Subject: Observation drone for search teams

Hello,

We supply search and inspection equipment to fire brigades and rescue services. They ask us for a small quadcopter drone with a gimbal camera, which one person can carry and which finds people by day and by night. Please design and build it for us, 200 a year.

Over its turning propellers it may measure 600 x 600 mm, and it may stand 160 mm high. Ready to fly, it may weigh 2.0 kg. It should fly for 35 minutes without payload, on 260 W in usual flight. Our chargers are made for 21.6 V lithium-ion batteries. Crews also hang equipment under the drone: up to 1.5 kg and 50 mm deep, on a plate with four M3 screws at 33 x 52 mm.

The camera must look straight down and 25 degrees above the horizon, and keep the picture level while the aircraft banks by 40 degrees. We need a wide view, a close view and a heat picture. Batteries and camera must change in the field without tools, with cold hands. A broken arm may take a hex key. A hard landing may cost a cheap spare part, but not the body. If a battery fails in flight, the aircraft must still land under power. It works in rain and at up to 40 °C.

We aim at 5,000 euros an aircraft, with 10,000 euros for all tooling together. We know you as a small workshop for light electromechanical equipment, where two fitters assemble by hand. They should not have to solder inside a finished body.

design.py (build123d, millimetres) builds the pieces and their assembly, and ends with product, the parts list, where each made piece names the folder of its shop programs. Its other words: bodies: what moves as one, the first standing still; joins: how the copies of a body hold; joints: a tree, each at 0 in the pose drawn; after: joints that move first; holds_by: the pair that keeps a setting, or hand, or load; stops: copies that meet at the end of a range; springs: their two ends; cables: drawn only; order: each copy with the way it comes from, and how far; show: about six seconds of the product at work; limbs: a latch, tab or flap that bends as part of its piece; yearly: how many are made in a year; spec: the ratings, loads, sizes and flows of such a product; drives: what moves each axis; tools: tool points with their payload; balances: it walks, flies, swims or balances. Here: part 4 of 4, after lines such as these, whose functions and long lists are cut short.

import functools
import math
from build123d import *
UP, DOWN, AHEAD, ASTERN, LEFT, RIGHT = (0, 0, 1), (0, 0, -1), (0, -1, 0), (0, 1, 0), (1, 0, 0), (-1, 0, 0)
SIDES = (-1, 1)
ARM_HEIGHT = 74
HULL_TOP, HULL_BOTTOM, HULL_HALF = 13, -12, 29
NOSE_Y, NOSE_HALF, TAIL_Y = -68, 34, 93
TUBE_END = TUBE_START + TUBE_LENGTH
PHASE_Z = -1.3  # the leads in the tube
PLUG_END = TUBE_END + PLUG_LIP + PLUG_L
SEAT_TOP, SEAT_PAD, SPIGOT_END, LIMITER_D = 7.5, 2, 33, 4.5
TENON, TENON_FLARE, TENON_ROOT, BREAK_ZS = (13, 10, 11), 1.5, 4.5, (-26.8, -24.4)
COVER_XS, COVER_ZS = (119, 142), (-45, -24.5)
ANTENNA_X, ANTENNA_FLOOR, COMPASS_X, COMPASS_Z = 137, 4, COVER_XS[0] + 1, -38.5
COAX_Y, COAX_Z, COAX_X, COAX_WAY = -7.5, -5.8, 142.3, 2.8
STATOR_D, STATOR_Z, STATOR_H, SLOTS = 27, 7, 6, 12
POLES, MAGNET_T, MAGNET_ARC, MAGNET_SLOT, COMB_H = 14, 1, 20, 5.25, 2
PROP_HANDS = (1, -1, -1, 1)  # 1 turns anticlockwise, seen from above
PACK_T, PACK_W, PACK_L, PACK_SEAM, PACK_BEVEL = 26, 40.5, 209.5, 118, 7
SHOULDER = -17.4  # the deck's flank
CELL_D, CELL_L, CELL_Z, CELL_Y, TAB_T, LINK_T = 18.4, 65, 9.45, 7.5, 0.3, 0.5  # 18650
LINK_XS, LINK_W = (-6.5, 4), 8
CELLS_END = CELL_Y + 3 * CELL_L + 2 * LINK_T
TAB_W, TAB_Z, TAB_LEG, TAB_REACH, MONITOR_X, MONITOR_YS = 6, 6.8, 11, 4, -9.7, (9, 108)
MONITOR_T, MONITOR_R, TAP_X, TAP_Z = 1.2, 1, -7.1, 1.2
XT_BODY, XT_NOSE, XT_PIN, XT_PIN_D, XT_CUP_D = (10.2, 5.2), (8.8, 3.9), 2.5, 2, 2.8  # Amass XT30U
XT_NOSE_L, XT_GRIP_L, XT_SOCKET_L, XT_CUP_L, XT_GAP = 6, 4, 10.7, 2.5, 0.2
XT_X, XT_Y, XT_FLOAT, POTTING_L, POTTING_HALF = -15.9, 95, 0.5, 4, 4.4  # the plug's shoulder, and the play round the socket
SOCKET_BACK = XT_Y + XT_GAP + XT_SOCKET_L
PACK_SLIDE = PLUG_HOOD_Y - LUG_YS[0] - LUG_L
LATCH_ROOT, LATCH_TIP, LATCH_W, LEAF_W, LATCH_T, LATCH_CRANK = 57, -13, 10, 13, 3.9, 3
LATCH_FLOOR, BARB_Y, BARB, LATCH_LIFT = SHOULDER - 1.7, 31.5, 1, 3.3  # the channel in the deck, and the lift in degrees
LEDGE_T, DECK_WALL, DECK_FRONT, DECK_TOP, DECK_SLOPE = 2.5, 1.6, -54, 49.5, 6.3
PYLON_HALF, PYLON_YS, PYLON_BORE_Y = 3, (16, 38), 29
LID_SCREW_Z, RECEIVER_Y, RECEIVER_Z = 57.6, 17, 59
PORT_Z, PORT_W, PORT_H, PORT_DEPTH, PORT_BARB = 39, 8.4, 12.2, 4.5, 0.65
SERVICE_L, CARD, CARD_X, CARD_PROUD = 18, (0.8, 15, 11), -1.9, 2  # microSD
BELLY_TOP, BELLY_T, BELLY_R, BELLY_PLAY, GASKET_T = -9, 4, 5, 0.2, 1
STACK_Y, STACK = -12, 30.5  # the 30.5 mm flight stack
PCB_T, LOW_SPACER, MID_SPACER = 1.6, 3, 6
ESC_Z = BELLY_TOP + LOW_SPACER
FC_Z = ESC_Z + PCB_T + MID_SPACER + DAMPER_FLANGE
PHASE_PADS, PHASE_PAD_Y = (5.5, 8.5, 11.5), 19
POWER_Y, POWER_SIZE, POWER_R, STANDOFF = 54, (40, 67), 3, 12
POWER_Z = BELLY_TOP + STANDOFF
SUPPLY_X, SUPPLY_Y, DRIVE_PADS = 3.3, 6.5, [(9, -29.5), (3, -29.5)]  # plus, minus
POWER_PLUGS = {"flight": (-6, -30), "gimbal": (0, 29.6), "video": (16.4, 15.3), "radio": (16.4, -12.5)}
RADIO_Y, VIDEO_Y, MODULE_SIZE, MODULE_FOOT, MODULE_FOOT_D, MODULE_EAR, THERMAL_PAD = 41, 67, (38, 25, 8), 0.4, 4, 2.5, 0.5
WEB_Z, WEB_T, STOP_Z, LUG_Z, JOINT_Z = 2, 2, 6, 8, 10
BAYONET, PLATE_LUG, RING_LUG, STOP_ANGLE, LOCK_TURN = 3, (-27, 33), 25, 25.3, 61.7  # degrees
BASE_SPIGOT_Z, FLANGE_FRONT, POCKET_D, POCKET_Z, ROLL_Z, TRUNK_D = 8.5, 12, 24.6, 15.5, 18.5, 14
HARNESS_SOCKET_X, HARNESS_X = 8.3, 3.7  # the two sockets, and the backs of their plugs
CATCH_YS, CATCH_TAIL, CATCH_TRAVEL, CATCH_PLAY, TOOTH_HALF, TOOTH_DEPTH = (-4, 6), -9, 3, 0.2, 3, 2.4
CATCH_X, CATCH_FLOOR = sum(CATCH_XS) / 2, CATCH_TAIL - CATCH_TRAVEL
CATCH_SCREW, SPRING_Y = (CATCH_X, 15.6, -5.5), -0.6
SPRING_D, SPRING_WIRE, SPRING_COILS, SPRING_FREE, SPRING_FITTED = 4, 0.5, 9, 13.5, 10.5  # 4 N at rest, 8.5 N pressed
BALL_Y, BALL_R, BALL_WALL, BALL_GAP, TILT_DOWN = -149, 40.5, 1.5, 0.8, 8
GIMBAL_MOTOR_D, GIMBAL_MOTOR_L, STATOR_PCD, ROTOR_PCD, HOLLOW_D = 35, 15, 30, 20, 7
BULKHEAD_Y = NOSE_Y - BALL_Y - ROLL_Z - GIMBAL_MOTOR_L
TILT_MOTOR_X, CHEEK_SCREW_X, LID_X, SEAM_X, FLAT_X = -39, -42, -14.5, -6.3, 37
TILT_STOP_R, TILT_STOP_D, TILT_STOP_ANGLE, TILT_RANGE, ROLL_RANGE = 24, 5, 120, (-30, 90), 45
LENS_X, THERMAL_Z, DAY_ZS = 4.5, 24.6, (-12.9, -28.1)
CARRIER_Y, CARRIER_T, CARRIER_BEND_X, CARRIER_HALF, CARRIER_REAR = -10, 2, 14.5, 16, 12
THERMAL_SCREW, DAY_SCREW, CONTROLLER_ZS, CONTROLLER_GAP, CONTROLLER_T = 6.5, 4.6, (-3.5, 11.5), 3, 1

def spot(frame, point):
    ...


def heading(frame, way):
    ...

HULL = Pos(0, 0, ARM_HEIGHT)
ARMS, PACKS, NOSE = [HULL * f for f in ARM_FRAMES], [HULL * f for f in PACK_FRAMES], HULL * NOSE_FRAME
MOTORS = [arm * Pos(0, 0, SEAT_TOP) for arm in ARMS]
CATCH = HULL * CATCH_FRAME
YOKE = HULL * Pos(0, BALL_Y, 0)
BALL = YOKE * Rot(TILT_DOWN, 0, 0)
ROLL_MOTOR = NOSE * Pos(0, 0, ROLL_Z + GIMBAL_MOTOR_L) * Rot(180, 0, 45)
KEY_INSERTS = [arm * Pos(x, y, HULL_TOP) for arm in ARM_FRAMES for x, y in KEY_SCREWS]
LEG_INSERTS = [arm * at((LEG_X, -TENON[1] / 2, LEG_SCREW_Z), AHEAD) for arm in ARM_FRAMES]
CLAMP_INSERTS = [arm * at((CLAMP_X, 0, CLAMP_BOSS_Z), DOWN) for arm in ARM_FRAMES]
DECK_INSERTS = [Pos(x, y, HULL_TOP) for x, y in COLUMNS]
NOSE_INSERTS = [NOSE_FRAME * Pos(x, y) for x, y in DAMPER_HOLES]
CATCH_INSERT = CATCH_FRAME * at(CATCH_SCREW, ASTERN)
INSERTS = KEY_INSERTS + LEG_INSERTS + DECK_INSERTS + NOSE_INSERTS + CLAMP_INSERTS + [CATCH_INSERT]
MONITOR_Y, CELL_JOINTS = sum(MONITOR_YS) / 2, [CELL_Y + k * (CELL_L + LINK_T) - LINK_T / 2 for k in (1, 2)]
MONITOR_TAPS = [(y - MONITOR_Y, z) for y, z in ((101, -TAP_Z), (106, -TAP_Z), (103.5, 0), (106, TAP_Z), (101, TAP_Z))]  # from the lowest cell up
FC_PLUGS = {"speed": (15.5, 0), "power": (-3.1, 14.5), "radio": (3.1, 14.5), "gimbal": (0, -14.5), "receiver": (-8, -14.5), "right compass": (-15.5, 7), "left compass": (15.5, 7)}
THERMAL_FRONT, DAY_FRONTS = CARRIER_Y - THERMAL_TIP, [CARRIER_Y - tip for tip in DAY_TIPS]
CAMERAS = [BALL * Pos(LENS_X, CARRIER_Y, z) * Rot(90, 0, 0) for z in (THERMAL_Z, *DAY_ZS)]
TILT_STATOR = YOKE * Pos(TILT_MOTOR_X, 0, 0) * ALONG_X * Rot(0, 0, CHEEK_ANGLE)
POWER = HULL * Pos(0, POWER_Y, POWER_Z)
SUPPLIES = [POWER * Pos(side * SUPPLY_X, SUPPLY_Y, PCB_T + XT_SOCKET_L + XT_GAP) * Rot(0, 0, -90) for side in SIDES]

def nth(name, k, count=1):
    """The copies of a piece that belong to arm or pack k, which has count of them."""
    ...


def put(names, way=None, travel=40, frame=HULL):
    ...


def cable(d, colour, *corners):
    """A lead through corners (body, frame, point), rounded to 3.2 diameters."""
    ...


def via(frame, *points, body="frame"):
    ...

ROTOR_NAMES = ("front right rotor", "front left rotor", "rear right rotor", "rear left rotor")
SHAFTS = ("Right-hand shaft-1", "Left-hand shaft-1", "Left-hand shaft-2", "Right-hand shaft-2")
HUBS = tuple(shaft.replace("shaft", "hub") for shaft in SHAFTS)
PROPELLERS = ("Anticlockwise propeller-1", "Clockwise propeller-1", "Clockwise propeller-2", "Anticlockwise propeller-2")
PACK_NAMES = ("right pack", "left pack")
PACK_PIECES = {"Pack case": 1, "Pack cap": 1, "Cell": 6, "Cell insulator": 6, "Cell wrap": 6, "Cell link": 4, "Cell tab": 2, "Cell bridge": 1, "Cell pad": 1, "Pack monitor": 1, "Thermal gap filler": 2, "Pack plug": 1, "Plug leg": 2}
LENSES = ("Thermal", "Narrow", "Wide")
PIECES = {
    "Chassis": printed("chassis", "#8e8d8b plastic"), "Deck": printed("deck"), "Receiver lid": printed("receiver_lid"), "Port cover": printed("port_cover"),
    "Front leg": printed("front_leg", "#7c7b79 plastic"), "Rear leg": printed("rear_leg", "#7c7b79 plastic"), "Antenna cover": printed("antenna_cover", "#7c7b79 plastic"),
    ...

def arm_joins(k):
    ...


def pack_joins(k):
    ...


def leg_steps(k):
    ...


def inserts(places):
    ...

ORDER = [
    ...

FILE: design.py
    put("Chassis-1"), put(inserts(KEY_INSERTS + DECK_INSERTS), UP), put(nth("Belly insert", 0, 6) + inserts(CLAMP_INSERTS), DOWN), put(inserts(NOSE_INSERTS), AHEAD),
    put(inserts([CATCH_INSERT]), UP, 20, HULL * CATCH_INSERT), *[put(inserts([place]), UP, 12, HULL * place) for place in LEG_INSERTS],
    *[{"put": [f"Arm socket-{k + 1}"], "path": [heading(ARMS[k], (reach, 0, 0)), [0, 0, -40]]} for k, reach in enumerate((26, 26, 35, 35))], put(nth("Socket screw", 0, 4), UP),
    put("@electronics", DOWN, 50), put(nth("Belly screw", 0, 6), DOWN),
    *[put(f"@arm {k + 1}", RIGHT, 60, ARMS[k]) for k in range(4)], *[put(f"@key {k + 1}", UP, 20) for k in range(4)], put(nth("Key screw", 0, 8), UP), put(nth("Arm clamp screw", 0, 4), DOWN),
    *[step for k in range(4) for step in leg_steps(k)],
    put(nth("Supply plug", 0, 2), UP), put("@deck", UP, 40), put(nth("Deck screw", 0, 6), UP),
    put("Latch spring-1", AHEAD), put("Gimbal latch-1", AHEAD), put("Latch screw-1", UP, 25, HULL * CATCH_INSERT),
    put("Nose seal-1", AHEAD), put("@coupling", AHEAD), put(nth("Damper screw", 0, 4), AHEAD),
    put("@gimbal", AHEAD, 60),  # with its ring turned open, which is then turned shut
    *[{"put": [f"@pack {k + 1}"], "path": [heading(PACKS[k], (0, 0.3 - PACK_SLIDE, 0)), heading(PACKS[k], (40, 0, 0))]} for k in range(2)],
    *[put([PROPELLERS[k], HUBS[k]], UP) for k in range(4)],
]


def phase_leads(k):
    """Motor to plug inside the tube; and socket to the speed controller, in an arch that lets the belly plate down."""
    arm, side, end = ARMS[k], SIDES[k % 2], SIDES[k // 2]
    across = sorted((-PHASE_PITCH, 0, PHASE_PITCH), key=lambda y: -end * spot(arm, (0, y, 0))[1])
    rise, leads = 169.3 if end < 0 else 180, []
    for y, x, top in zip(across, PHASE_PADS, (15.8, 13.7, 11.6) if end < 0 else (11.6,) * 3):
        pad = (side * x, STACK_Y + end * (PHASE_PAD_Y + 1.6))
        leads += [cable(PHASE_D, "black", *via(arm, (10, y, SEAT_TOP + STATOR_Z - 1), (10, y, PHASE_Z), (TUBE_END - 8, y, PHASE_Z))),
                  cable(PHASE_D, "black", *via(arm, (PLUG_END, y, 0), (rise, y, 0), (rise, y, top)), *via(HULL, (*pad, top), (*pad, ESC_Z + PCB_T + 0.8)))]
    return leads


def pack_leads(k):
    """Socket to supply plug, in a loop that lets the deck be lifted; and the taps from the cell links to the pack's monitor."""
    pack, side, (first, second), leads = PACKS[k], SIDES[k], CELL_JOINTS, []
    for colour, across in (("red", XT_PIN), ("black", -XT_PIN)):
        x, y, cup = spot(Pos(0, 0, -ARM_HEIGHT) * SUPPLIES[k], (across, 0, XT_GRIP_L + XT_CUP_L))
        lane, (turn, top) = side * (7.4 if across * side > 0 else 10), (85, cup + 10.4) if across > 0 else (81, cup + 8.2)
        socket = via(pack, (XT_X, SOCKET_BACK + 3, across), (XT_X, SOCKET_BACK + 7, across), (XT_X - 6.4, SOCKET_BACK + 13, across))
        leads.append(cable(2.4, colour, *socket, *via(HULL, (lane, 55, LOOP_Z), (lane, turn, LOOP_Z), (side * (1.25 if across > 0 else 2.2), turn, top - (2.4 if across > 0 else 1.2)), (x * 0.7, y, top), (x, y, cup))))
    link = CELL_Z - LINK_W / 2
    ways = [[(-6, y + row * 0.2, row * link), (TAP_X, y + row * 0.2, row * TAP_Z)] for y, row in ((first, -1), (second, -1), (second, 1), (first, 1))]
    ways.insert(2, [(-4.5, CELLS_END, 0), (-4.5, CELLS_END - 10, 0), (TAP_X, CELLS_END - 20, 0)])
    return leads + [cable(0.8, "white", *via(pack, *way, (TAP_X, MONITOR_Y + x, z), (MONITOR_X, MONITOR_Y + x, z), body=PACK_NAMES[k])) for way, (x, z) in zip(ways, MONITOR_TAPS)]


def leg_lead(arm, shift, mouth, bay, *leg):
    """From the bay along the arm's root, and down into a rear leg."""
    lane = COAX_Y - math.copysign(1, arm.position.X) * shift
    root = [(mouth, lane, COAX_Z + 0.6), (COAX_X + 0.2 - shift, lane, COAX_Z), (COAX_X - shift, COAX_Y + 1, HULL_BOTTOM + 1), (COAX_X - 1.2 - shift, shift - 1.5, BREAK_ZS[0] + 0.7)]
    return cable(1.1, "black", *via(HULL, *bay), *via(arm, *root, *leg))


def antenna_lead(arm, mouth, *bay):
    return leg_lead(arm, 0.6, mouth, bay, (ANTENNA_X + 2.6, 1.2, sum(COVER_ZS) / 2))


def compass_lead(side, mouth, *bay):
    x, y = FC_PLUGS["left compass"]
    plug = [(side * (x + 3), STACK_Y + y, FC_PLUG_Z), (side * 22.6, STACK_Y + y, FC_PLUG_Z), (side * 22.6, 5, -3)]
    return leg_lead(ARMS[2 + (side > 0)], -0.6, mouth, plug + list(bay), *[(COMPASS_X + 2.4, -0.7, z) for z in (BREAK_ZS[0] + 0.7, COMPASS_Z + 7.4)])


def side_lead(name):
    """From the edge of the power board round to the module under it."""
    x, y = POWER_PLUGS[name][0], POWER_Y + POWER_PLUGS[name][1]
    return cable(1.2, "red", *via(HULL, (x + 1.6, y, PLUG_Z), (22.6, y, PLUG_Z), (22.6, y, SOCKET_Z - 2), (16, y, SOCKET_Z - 2)))


def gimbal_lead(colour, z, *start):
    """Along the yoke and through the tilt motor to the gimbal controller."""
    yoke = via(YOKE, (-24, 42.9, z), (-41, 17, z), (-41, 0.6, z), (TILT_MOTOR_X + 4, 0.6, z), body="yoke")
    return cable(GIMBAL_LEAD_D, colour, *start, *yoke, *into_ball(0.6, z))


def into_ball(y, z):
    return via(BALL, (-19, y, z), (-11, y - 2.5, z + 4), (LENS_X - 9.5, y - 2.5, z + 4), body="ball")


def trunk_lead(colour, z):
    start = via(NOSE, (math.copysign(HARNESS_X, z), z, BASE_SPIGOT_Z + 1.5), (0, z, BASE_SPIGOT_Z + 1.5), (0, z, ROLL_Z + 4)) + via(YOKE, (0, BULKHEAD_Y + 2, z), (0, 42.9, z), body="yoke")
    return gimbal_lead(colour, z, *start)


def camera_lead(z, *more):
    y = CARRIER_Y + CARRIER_T + CONTROLLER_GAP + 2.4
    return cable(1, "black", *via(BALL, (LENS_X, CARRIER_Y, z), (LENS_X, y, z), *[(x, y, z) for x, z in more], body="ball"))


PHASE_D, PHASE_PITCH, GIMBAL_LEAD_D, LOOP_Z = 1.8, 1.9, 1.1, 11.4
PLUG_Z, FC_PLUG_Z, UNDER_Z, SOCKET_Z, PINS_Y = POWER_Z + PCB_T + 1.6, FC_Z + PCB_T + 1.5, POWER_Z - 0.9, BELLY_TOP + MODULE_FOOT + MODULE_EAR + 4, NOSE_Y - WEB_Z + 1
MOTOR_LEADS = (("black", -1), ("white", 1))  # phases, encoder
FC_REAR, FC_FRONT = STACK_Y + 17, STACK_Y - 17

# Rails:
#   21.6 V (18 to 25.2), 12 A in usual flight, 61 A at full thrust (54 N, for seconds): two 6S 3 Ah packs of 36 A cells, joined by an ideal diode each on the power board, where a 5 kW diode clamps surges.
#     Each pack's monitor balances its cells and opens at 70 A for 1.3 s, by four 1 milliohm switches in parallel each way; behind it is a 50 A fuse. Under load it does not open for low voltage: the flight controller lands first.
#     The flight controller reads each pack ahead of its diode. It arms only with both, 0.3 V apart at most; if one fails in flight, it holds the other to 36 A (37 N) and lands.
#     The radio (0.25 A) hangs on this rail behind a fuse of its own.
#   12 V 3 A from the power board, fused, for the gimbal alone (2.55 A peak; its controller makes 5 V for the cameras). It is switched on only while the gimbal's DETECT pad is met.
#   5 V 2 A from the power board, fused: flight controller (0.3 A), with receiver and compasses behind it, and video processor (0.6 A).
# Drivers and inputs:
#   Rotor motors, 16 A peak, sensorless: one 45 A channel of the speed controller each, three 18 AWG leads through an MT30 plug in the arm's root.
#   Speed controller: 14 AWG from the shunt on the power board. It lets the rotors coast, so that no hub unscrews;
#     throttle signals from the flight controller by the ribbon at the side of the stack.
#   Roll and tilt motors, 1.2 A peak, and their encoders: gimbal controller, a phase lead and an encoder lead each, through the hollow tilt motor.
#   Three cameras: gimbal controller, one lead each; their video goes through both hollow motors and the spring pins to the video processor, and on to the radio.
#   Satellite receiver: flight controller, down the pylon. Compasses in the rear legs: flight controller, one lead each.
#   Both packs' voltages, the current and the gimbal's switch: flight controller, in its supply lead.
#   Card slot and USB: video processor. Antennas in the rear legs: radio, one coaxial lead each.
#   The packs are charged off the aircraft, through their plugs.
#   There are no brakes, fans or stop button: disarming stops the speed controller, and pulling both packs cuts every rail.
# Signal leads of several cores are drawn as one round cable each
CABLES = [
    *[lead for k in range(4) for lead in phase_leads(k)],
    *[lead for k in range(2) for lead in pack_leads(k)],
    *[cable(3, colour, *via(POWER, (*pad, -1.4)), *via(HULL, (x, 12, -1.6), (x, STACK_Y + 11, ESC_Z + PCB_T + 2.6))) for colour, pad, x in zip(("red", "black"), DRIVE_PADS, (2.6, -2.6))],
    cable(1.2, "white", *via(HULL, (18.5, STACK_Y, FC_PLUG_Z), (22.6, STACK_Y, FC_PLUG_Z), (22.6, STACK_Y, ESC_Z + 3), (18.5, STACK_Y, ESC_Z + 3))),  # signals to the speed controller
    cable(1.6, "red", *via(POWER, (POWER_PLUGS["flight"][0], POWER_PLUGS["flight"][1] - 1.6, PLUG_Z - POWER_Z)), *via(HULL, (FC_PLUGS["power"][0], FC_REAR, FC_PLUG_Z))),
    side_lead("radio"), side_lead("video"),
    cable(1.6, "red", *via(POWER, (*POWER_PLUGS["gimbal"], PCB_T + 7)), *via(HULL, (0, POWER_Y + POWER_PLUGS["gimbal"][1], 21), (0, 50, 21), (0, 36, 14), (2.4, -32, 14), (3.5, -50, 0), (3.5, PINS_Y, 0))),
    cable(1.2, "white", *via(HULL, (0, FC_FRONT, FC_PLUG_Z), (0, -36, FC_PLUG_Z), (0, -50, 0), (0, PINS_Y, 0))),  # signals to and from the gimbal
    cable(1.2, "blue", *via(HULL, (-3.5, PINS_Y, 0), (-3.5, -50, 0), (-2.5, -36, UNDER_Z), (-2.5, 10, UNDER_Z), (-9.5, 20, UNDER_Z), (-9.5, VIDEO_Y - 7, UNDER_Z),
                            (-14.5, VIDEO_Y + 3.5, UNDER_Z), (-14.5, VIDEO_Y + 3.5, SOCKET_Z))),  # video
    cable(1.2, "blue", *via(HULL, (14.5, VIDEO_Y - 3.5, SOCKET_Z), (14.5, VIDEO_Y - 3.5, UNDER_Z), (14.5, RADIO_Y + 3.5, UNDER_Z), (14.5, RADIO_Y + 3.5, SOCKET_Z))),  # stream
    cable(1.2, "white", *via(HULL, (3.1, FC_REAR, FC_PLUG_Z), (3.1, 11, FC_PLUG_Z), (11.6, 18, UNDER_Z), (11.6, 28, UNDER_Z), (14.5, RADIO_Y - 3, UNDER_Z), (14.5, RADIO_Y - 3, SOCKET_Z))),  # telemetry
    cable(1.2, "black", *via(HULL, (1.5, DECK_FRONT + SERVICE_L, PORT_Z), (1.5, 0, PORT_Z - 3), (4, 0, 28), (4, -24, 28), (4, -24, 19), (-2.5, 17.5, 19), (-11.7, 17.5, UNDER_Z), (-11.7, VIDEO_Y - 12, UNDER_Z),
                             (-14.5, VIDEO_Y - 3.5, UNDER_Z), (-14.5, VIDEO_Y - 3.5, SOCKET_Z))),  # card slot and USB
    cable(1.6, "black", *via(HULL, (0, PYLON_BORE_Y, RECEIVER_Z), (0, PYLON_BORE_Y, 23), (-8, -12, 23), (-4, -12, 34), (-6, STACK_Y + FC_PLUGS["receiver"][1], 34),
                             (FC_PLUGS["receiver"][0], STACK_Y + FC_PLUGS["receiver"][1], FC_PLUG_Z + 1.5))),  # satellite receiver
    antenna_lead(ARMS[2], 168, (-16.3, RADIO_Y - 2, SOCKET_Z - 2), (-21, 33, SOCKET_Z - 2), (-22, 22, -5)), compass_lead(-1, 174),
    antenna_lead(ARMS[3], 169, (16.3, RADIO_Y - 5, SOCKET_Z - 1.5)), compass_lead(1, 167.4, (21, 24, -3.4)),
    trunk_lead("red", -0.6), trunk_lead("blue", 0.6),
    *[gimbal_lead(colour, side * 1.8, *via(YOKE, (-7, BULKHEAD_Y - 2.9, side * 1.8), (-11, 42.9, side * 1.8), body="yoke")) for colour, side in MOTOR_LEADS],  # roll motor
    *[cable(GIMBAL_LEAD_D, colour, *via(TILT_STATOR * Rot(0, 0, 135), (5.5, -side * 0.6, -1.8), body="yoke"),
            *via(YOKE, (-40.8, -0.6, side * 0.6), (TILT_MOTOR_X + 4, -0.6, side * 0.6), body="yoke"), *into_ball(-0.6, side * 0.6)) for colour, side in MOTOR_LEADS],  # tilt motor
    camera_lead(THERMAL_Z, (LENS_X + 5.5, 17)), camera_lead(DAY_ZS[0] - 1.8, (LENS_X + 4.5, -9)), camera_lead(DAY_ZS[1], (LENS_X - 5.5, -16), (LENS_X - 5.5, -9)),
]

product = {
    "name": "UAVTEK Horus quadcopter with gimbal camera",
    "yearly": 200,
    "pieces": PIECES,
    "bodies": {
        "frame": ["Chassis-1"],
        **{name: [SHAFTS[k], HUBS[k], PROPELLERS[k], f"Bell-{k + 1}", f"Flux ring-{k + 1}", f"Shaft clip-{k + 1}", *nth("Shim", k, 2), *nth("Motor bearing inner", k, 2), *nth("Magnet", k, POLES)]
           for k, name in enumerate(ROTOR_NAMES)},
        **{name: [copy for piece, count in PACK_PIECES.items() for copy in nth(piece, k, count)] for k, name in enumerate(PACK_NAMES)},
        "lock ring": ["Lock ring-1"], "latch": ["Gimbal latch-1"],
        "yoke": ["Neck-1", "Cheek-1", "Idler arm-1", "Idler axle-1", "Axle screw-1", "Idler bearing inner-1", *nth("Gimbal stator", 0, 2), *nth("Stator screw", 0, 8), *nth("Yoke screw", 0, 4)],
        "ball": ["Ball shell-1", "Ball lid-1", "Tilt cable sleeve-1", "Gimbal rotor-2", "Idler bearing outer-1", "Camera carrier-1", "Thermal core-1", "Gimbal controller-1", "Thermal lens seal-1",
                 *[f"{name} lens {part}-1" for name in LENSES for part in ("barrel", "glass")], *nth("Rotor screw", 1, 4), *nth("Ball screw", 0, 3), *nth("Camera screw", 0, 6),
                 *[copy for name in ("Daylight camera", "Daylight lens seal", "Carrier screw", "Controller spacer", "Controller screw") for copy in nth(name, 0, 2)]],
    },
    "joins": [
        *[[insert, "Chassis-1", "press"] for insert in inserts(INSERTS) + nth("Belly insert", 0, 6)],  # knurled, and melted in with a hot tip
        *[join for k in range(4) for join in arm_joins(k)],
        *[join for k in range(2) for join in pack_joins(k)],
        *[[f"{name}-{n}", f"Rear leg-{n}", "glue"] for name in ("Antenna", "Compass") for n in (1, 2)],
        ["Satellite receiver-1", "Deck-1", "glue"],  # by foam tape
        ["Service board-1", "Deck-1", "glue"], ["Port cover-1", "Deck-1", "snap"], ["Lid pin-1", "Receiver lid-1", "glue"],
        ["Clocking pin-1", "Coupling plate-1", "glue"], ["Idler bearing outer-1", "Ball shell-1", "glue"],
        ["Roll cable sleeve-1", "Gimbal rotor-1", "glue"], ["Tilt cable sleeve-1", "Ball lid-1", "glue"],
    ],
    "joints": [
        *[{"name": name, "type": "hinge", "on": "frame", "moves": name, "at": spot(MOTORS[k], (0, 0, STATOR_Z)), "axis": [0, 0, PROP_HANDS[k]]} for k, name in enumerate(ROTOR_NAMES)],
        {"name": "roll", "type": "hinge", "on": "frame", "moves": "yoke", "at": spot(ROLL_MOTOR, (0, 0, GIMBAL_MOTOR_L / 2)), "axis": AHEAD, "range": [-ROLL_RANGE, ROLL_RANGE]},
        {"name": "tilt", "type": "hinge", "on": "yoke", "moves": "ball", "at": spot(YOKE, (0, 0, 0)), "axis": LEFT, "range": [end - TILT_DOWN for end in TILT_RANGE]},
        {"name": "lock", "type": "hinge", "on": "frame", "moves": "lock ring", "at": spot(NOSE, (0, 0, JOINT_Z)), "axis": AHEAD, "range": [-LOCK_TURN, 0],
         "after": {"gimbal latch": CATCH_TRAVEL}, "holds_by": ["Gimbal latch-1", "Lock ring-1"]},  # at the range's end the gimbal comes off ahead; its base is listed with the frame
        *[{"name": name, "type": "slide", "on": "frame", "moves": name, "at": spot(PACKS[k], (SHOULDER, XT_Y, 0)), "axis": heading(PACKS[k], AHEAD), "range": [0, PACK_SLIDE],
           "after": {f"{name} latch": LATCH_LIFT}, "holds_by": [f"Pack case-{k + 1}", "Deck-1"]} for k, name in enumerate(PACK_NAMES)],  # at the range's end it lifts off sideways
        {"name": "gimbal latch", "type": "slide", "on": "frame", "moves": "latch", "at": spot(CATCH, (CATCH_X, 0, 0)), "axis": ASTERN, "range": [0, CATCH_TRAVEL]},
    ],
    "springs": [{"copy": "Latch spring-1", "from": ["frame", spot(CATCH, (CATCH_X, SPRING_Y, CATCH_FLOOR))], "to": ["latch", spot(CATCH, (CATCH_X, SPRING_Y, CATCH_FLOOR + SPRING_FITTED))]}],
    "limbs": [{"name": f"{name} latch", "of": f"Pack case-{k + 1}", "box": [[LATCH_FLOOR - LATCH_CRANK - 1, LATCH_TIP - 1, -LEAF_W / 2 - 0.5], [-PACK_T / 2 - 0.3, LATCH_ROOT - 1, LEAF_W / 2 + 0.5]],
                 "at": spot(PACKS[k], (LATCH_FLOOR + LATCH_T / 2, LATCH_ROOT - 1, 0)), "axis": heading(PACKS[k], UP), "range": [0, LATCH_LIFT]} for k, name in enumerate(PACK_NAMES)],
    "stops": [*[{"joint": "lock", "at": end, "between": ["Lock ring-1", "Coupling plate-1"]} for end in (-LOCK_TURN, 0)],
              *[{"joint": "gimbal latch", "at": end, "between": ["Gimbal latch-1", stop]} for end, stop in ((0, "Latch screw-1"), (CATCH_TRAVEL, "Chassis-1"))],
              *[{"joint": name, "at": end, "between": [f"Pack case-{k + 1}", "Deck-1"]} for k, name in enumerate(PACK_NAMES) for end in (0, PACK_SLIDE)]],
    "drives": [*[{"joint": name, "by": [f"Stator-{k + 1}", f"Flux ring-{k + 1}"], "rated": 0.12, "peak": 0.2, "speed": 66000}  # 9.5 A, which hovers with the full payload, and 16 A
                 for k, name in enumerate(ROTOR_NAMES)],
               {"joint": "roll", "by": ["Gimbal rotor-1", "Gimbal stator-1"], "rated": 0.05, "peak": 0.1, "speed": 180},
               {"joint": "tilt", "by": ["Gimbal stator-2", "Gimbal rotor-2"], "rated": 0.05, "peak": 0.1, "speed": 180}],
    "tools": [{"on": "Belly plate-1", "at": spot(HULL, (0, STACK_Y, BELLY_TOP - BELLY_T)), "payload_kg": 1.5},
              {"on": "Thermal lens barrel-1", "at": spot(CAMERAS[0], (0, 0, THERMAL_FRONT)), "payload_kg": 0}],
    "balances": True,
    "cables": CABLES,
    "order": ORDER,
    "show": [{"move": {**dict.fromkeys(ROTOR_NAMES, 720 * (k + 1)), "roll": roll, "tilt": tilt}, "seconds": 1.5, "steady": True}
             for k, (roll, tilt) in enumerate(((0, 80), (35, 30), (-35, -35), (0, 0)))],
    # The packs' 130 Wh fall short of that time: to empty they last 30 minutes at 260 W, and 34 in a hover in still air, which takes 227 W.
    "spec": {"grams": 1800, "volts": 21.6, "watts": 260, "run_hours": 0.58, "size": [None, None, 140],
             "loads": [{"on": f"Motor base-{k + 1}", "newtons": 13.6, "way": UP} for k in range(4)] + [{"on": "Belly plate-1", "newtons": 25, "way": DOWN}]},
}
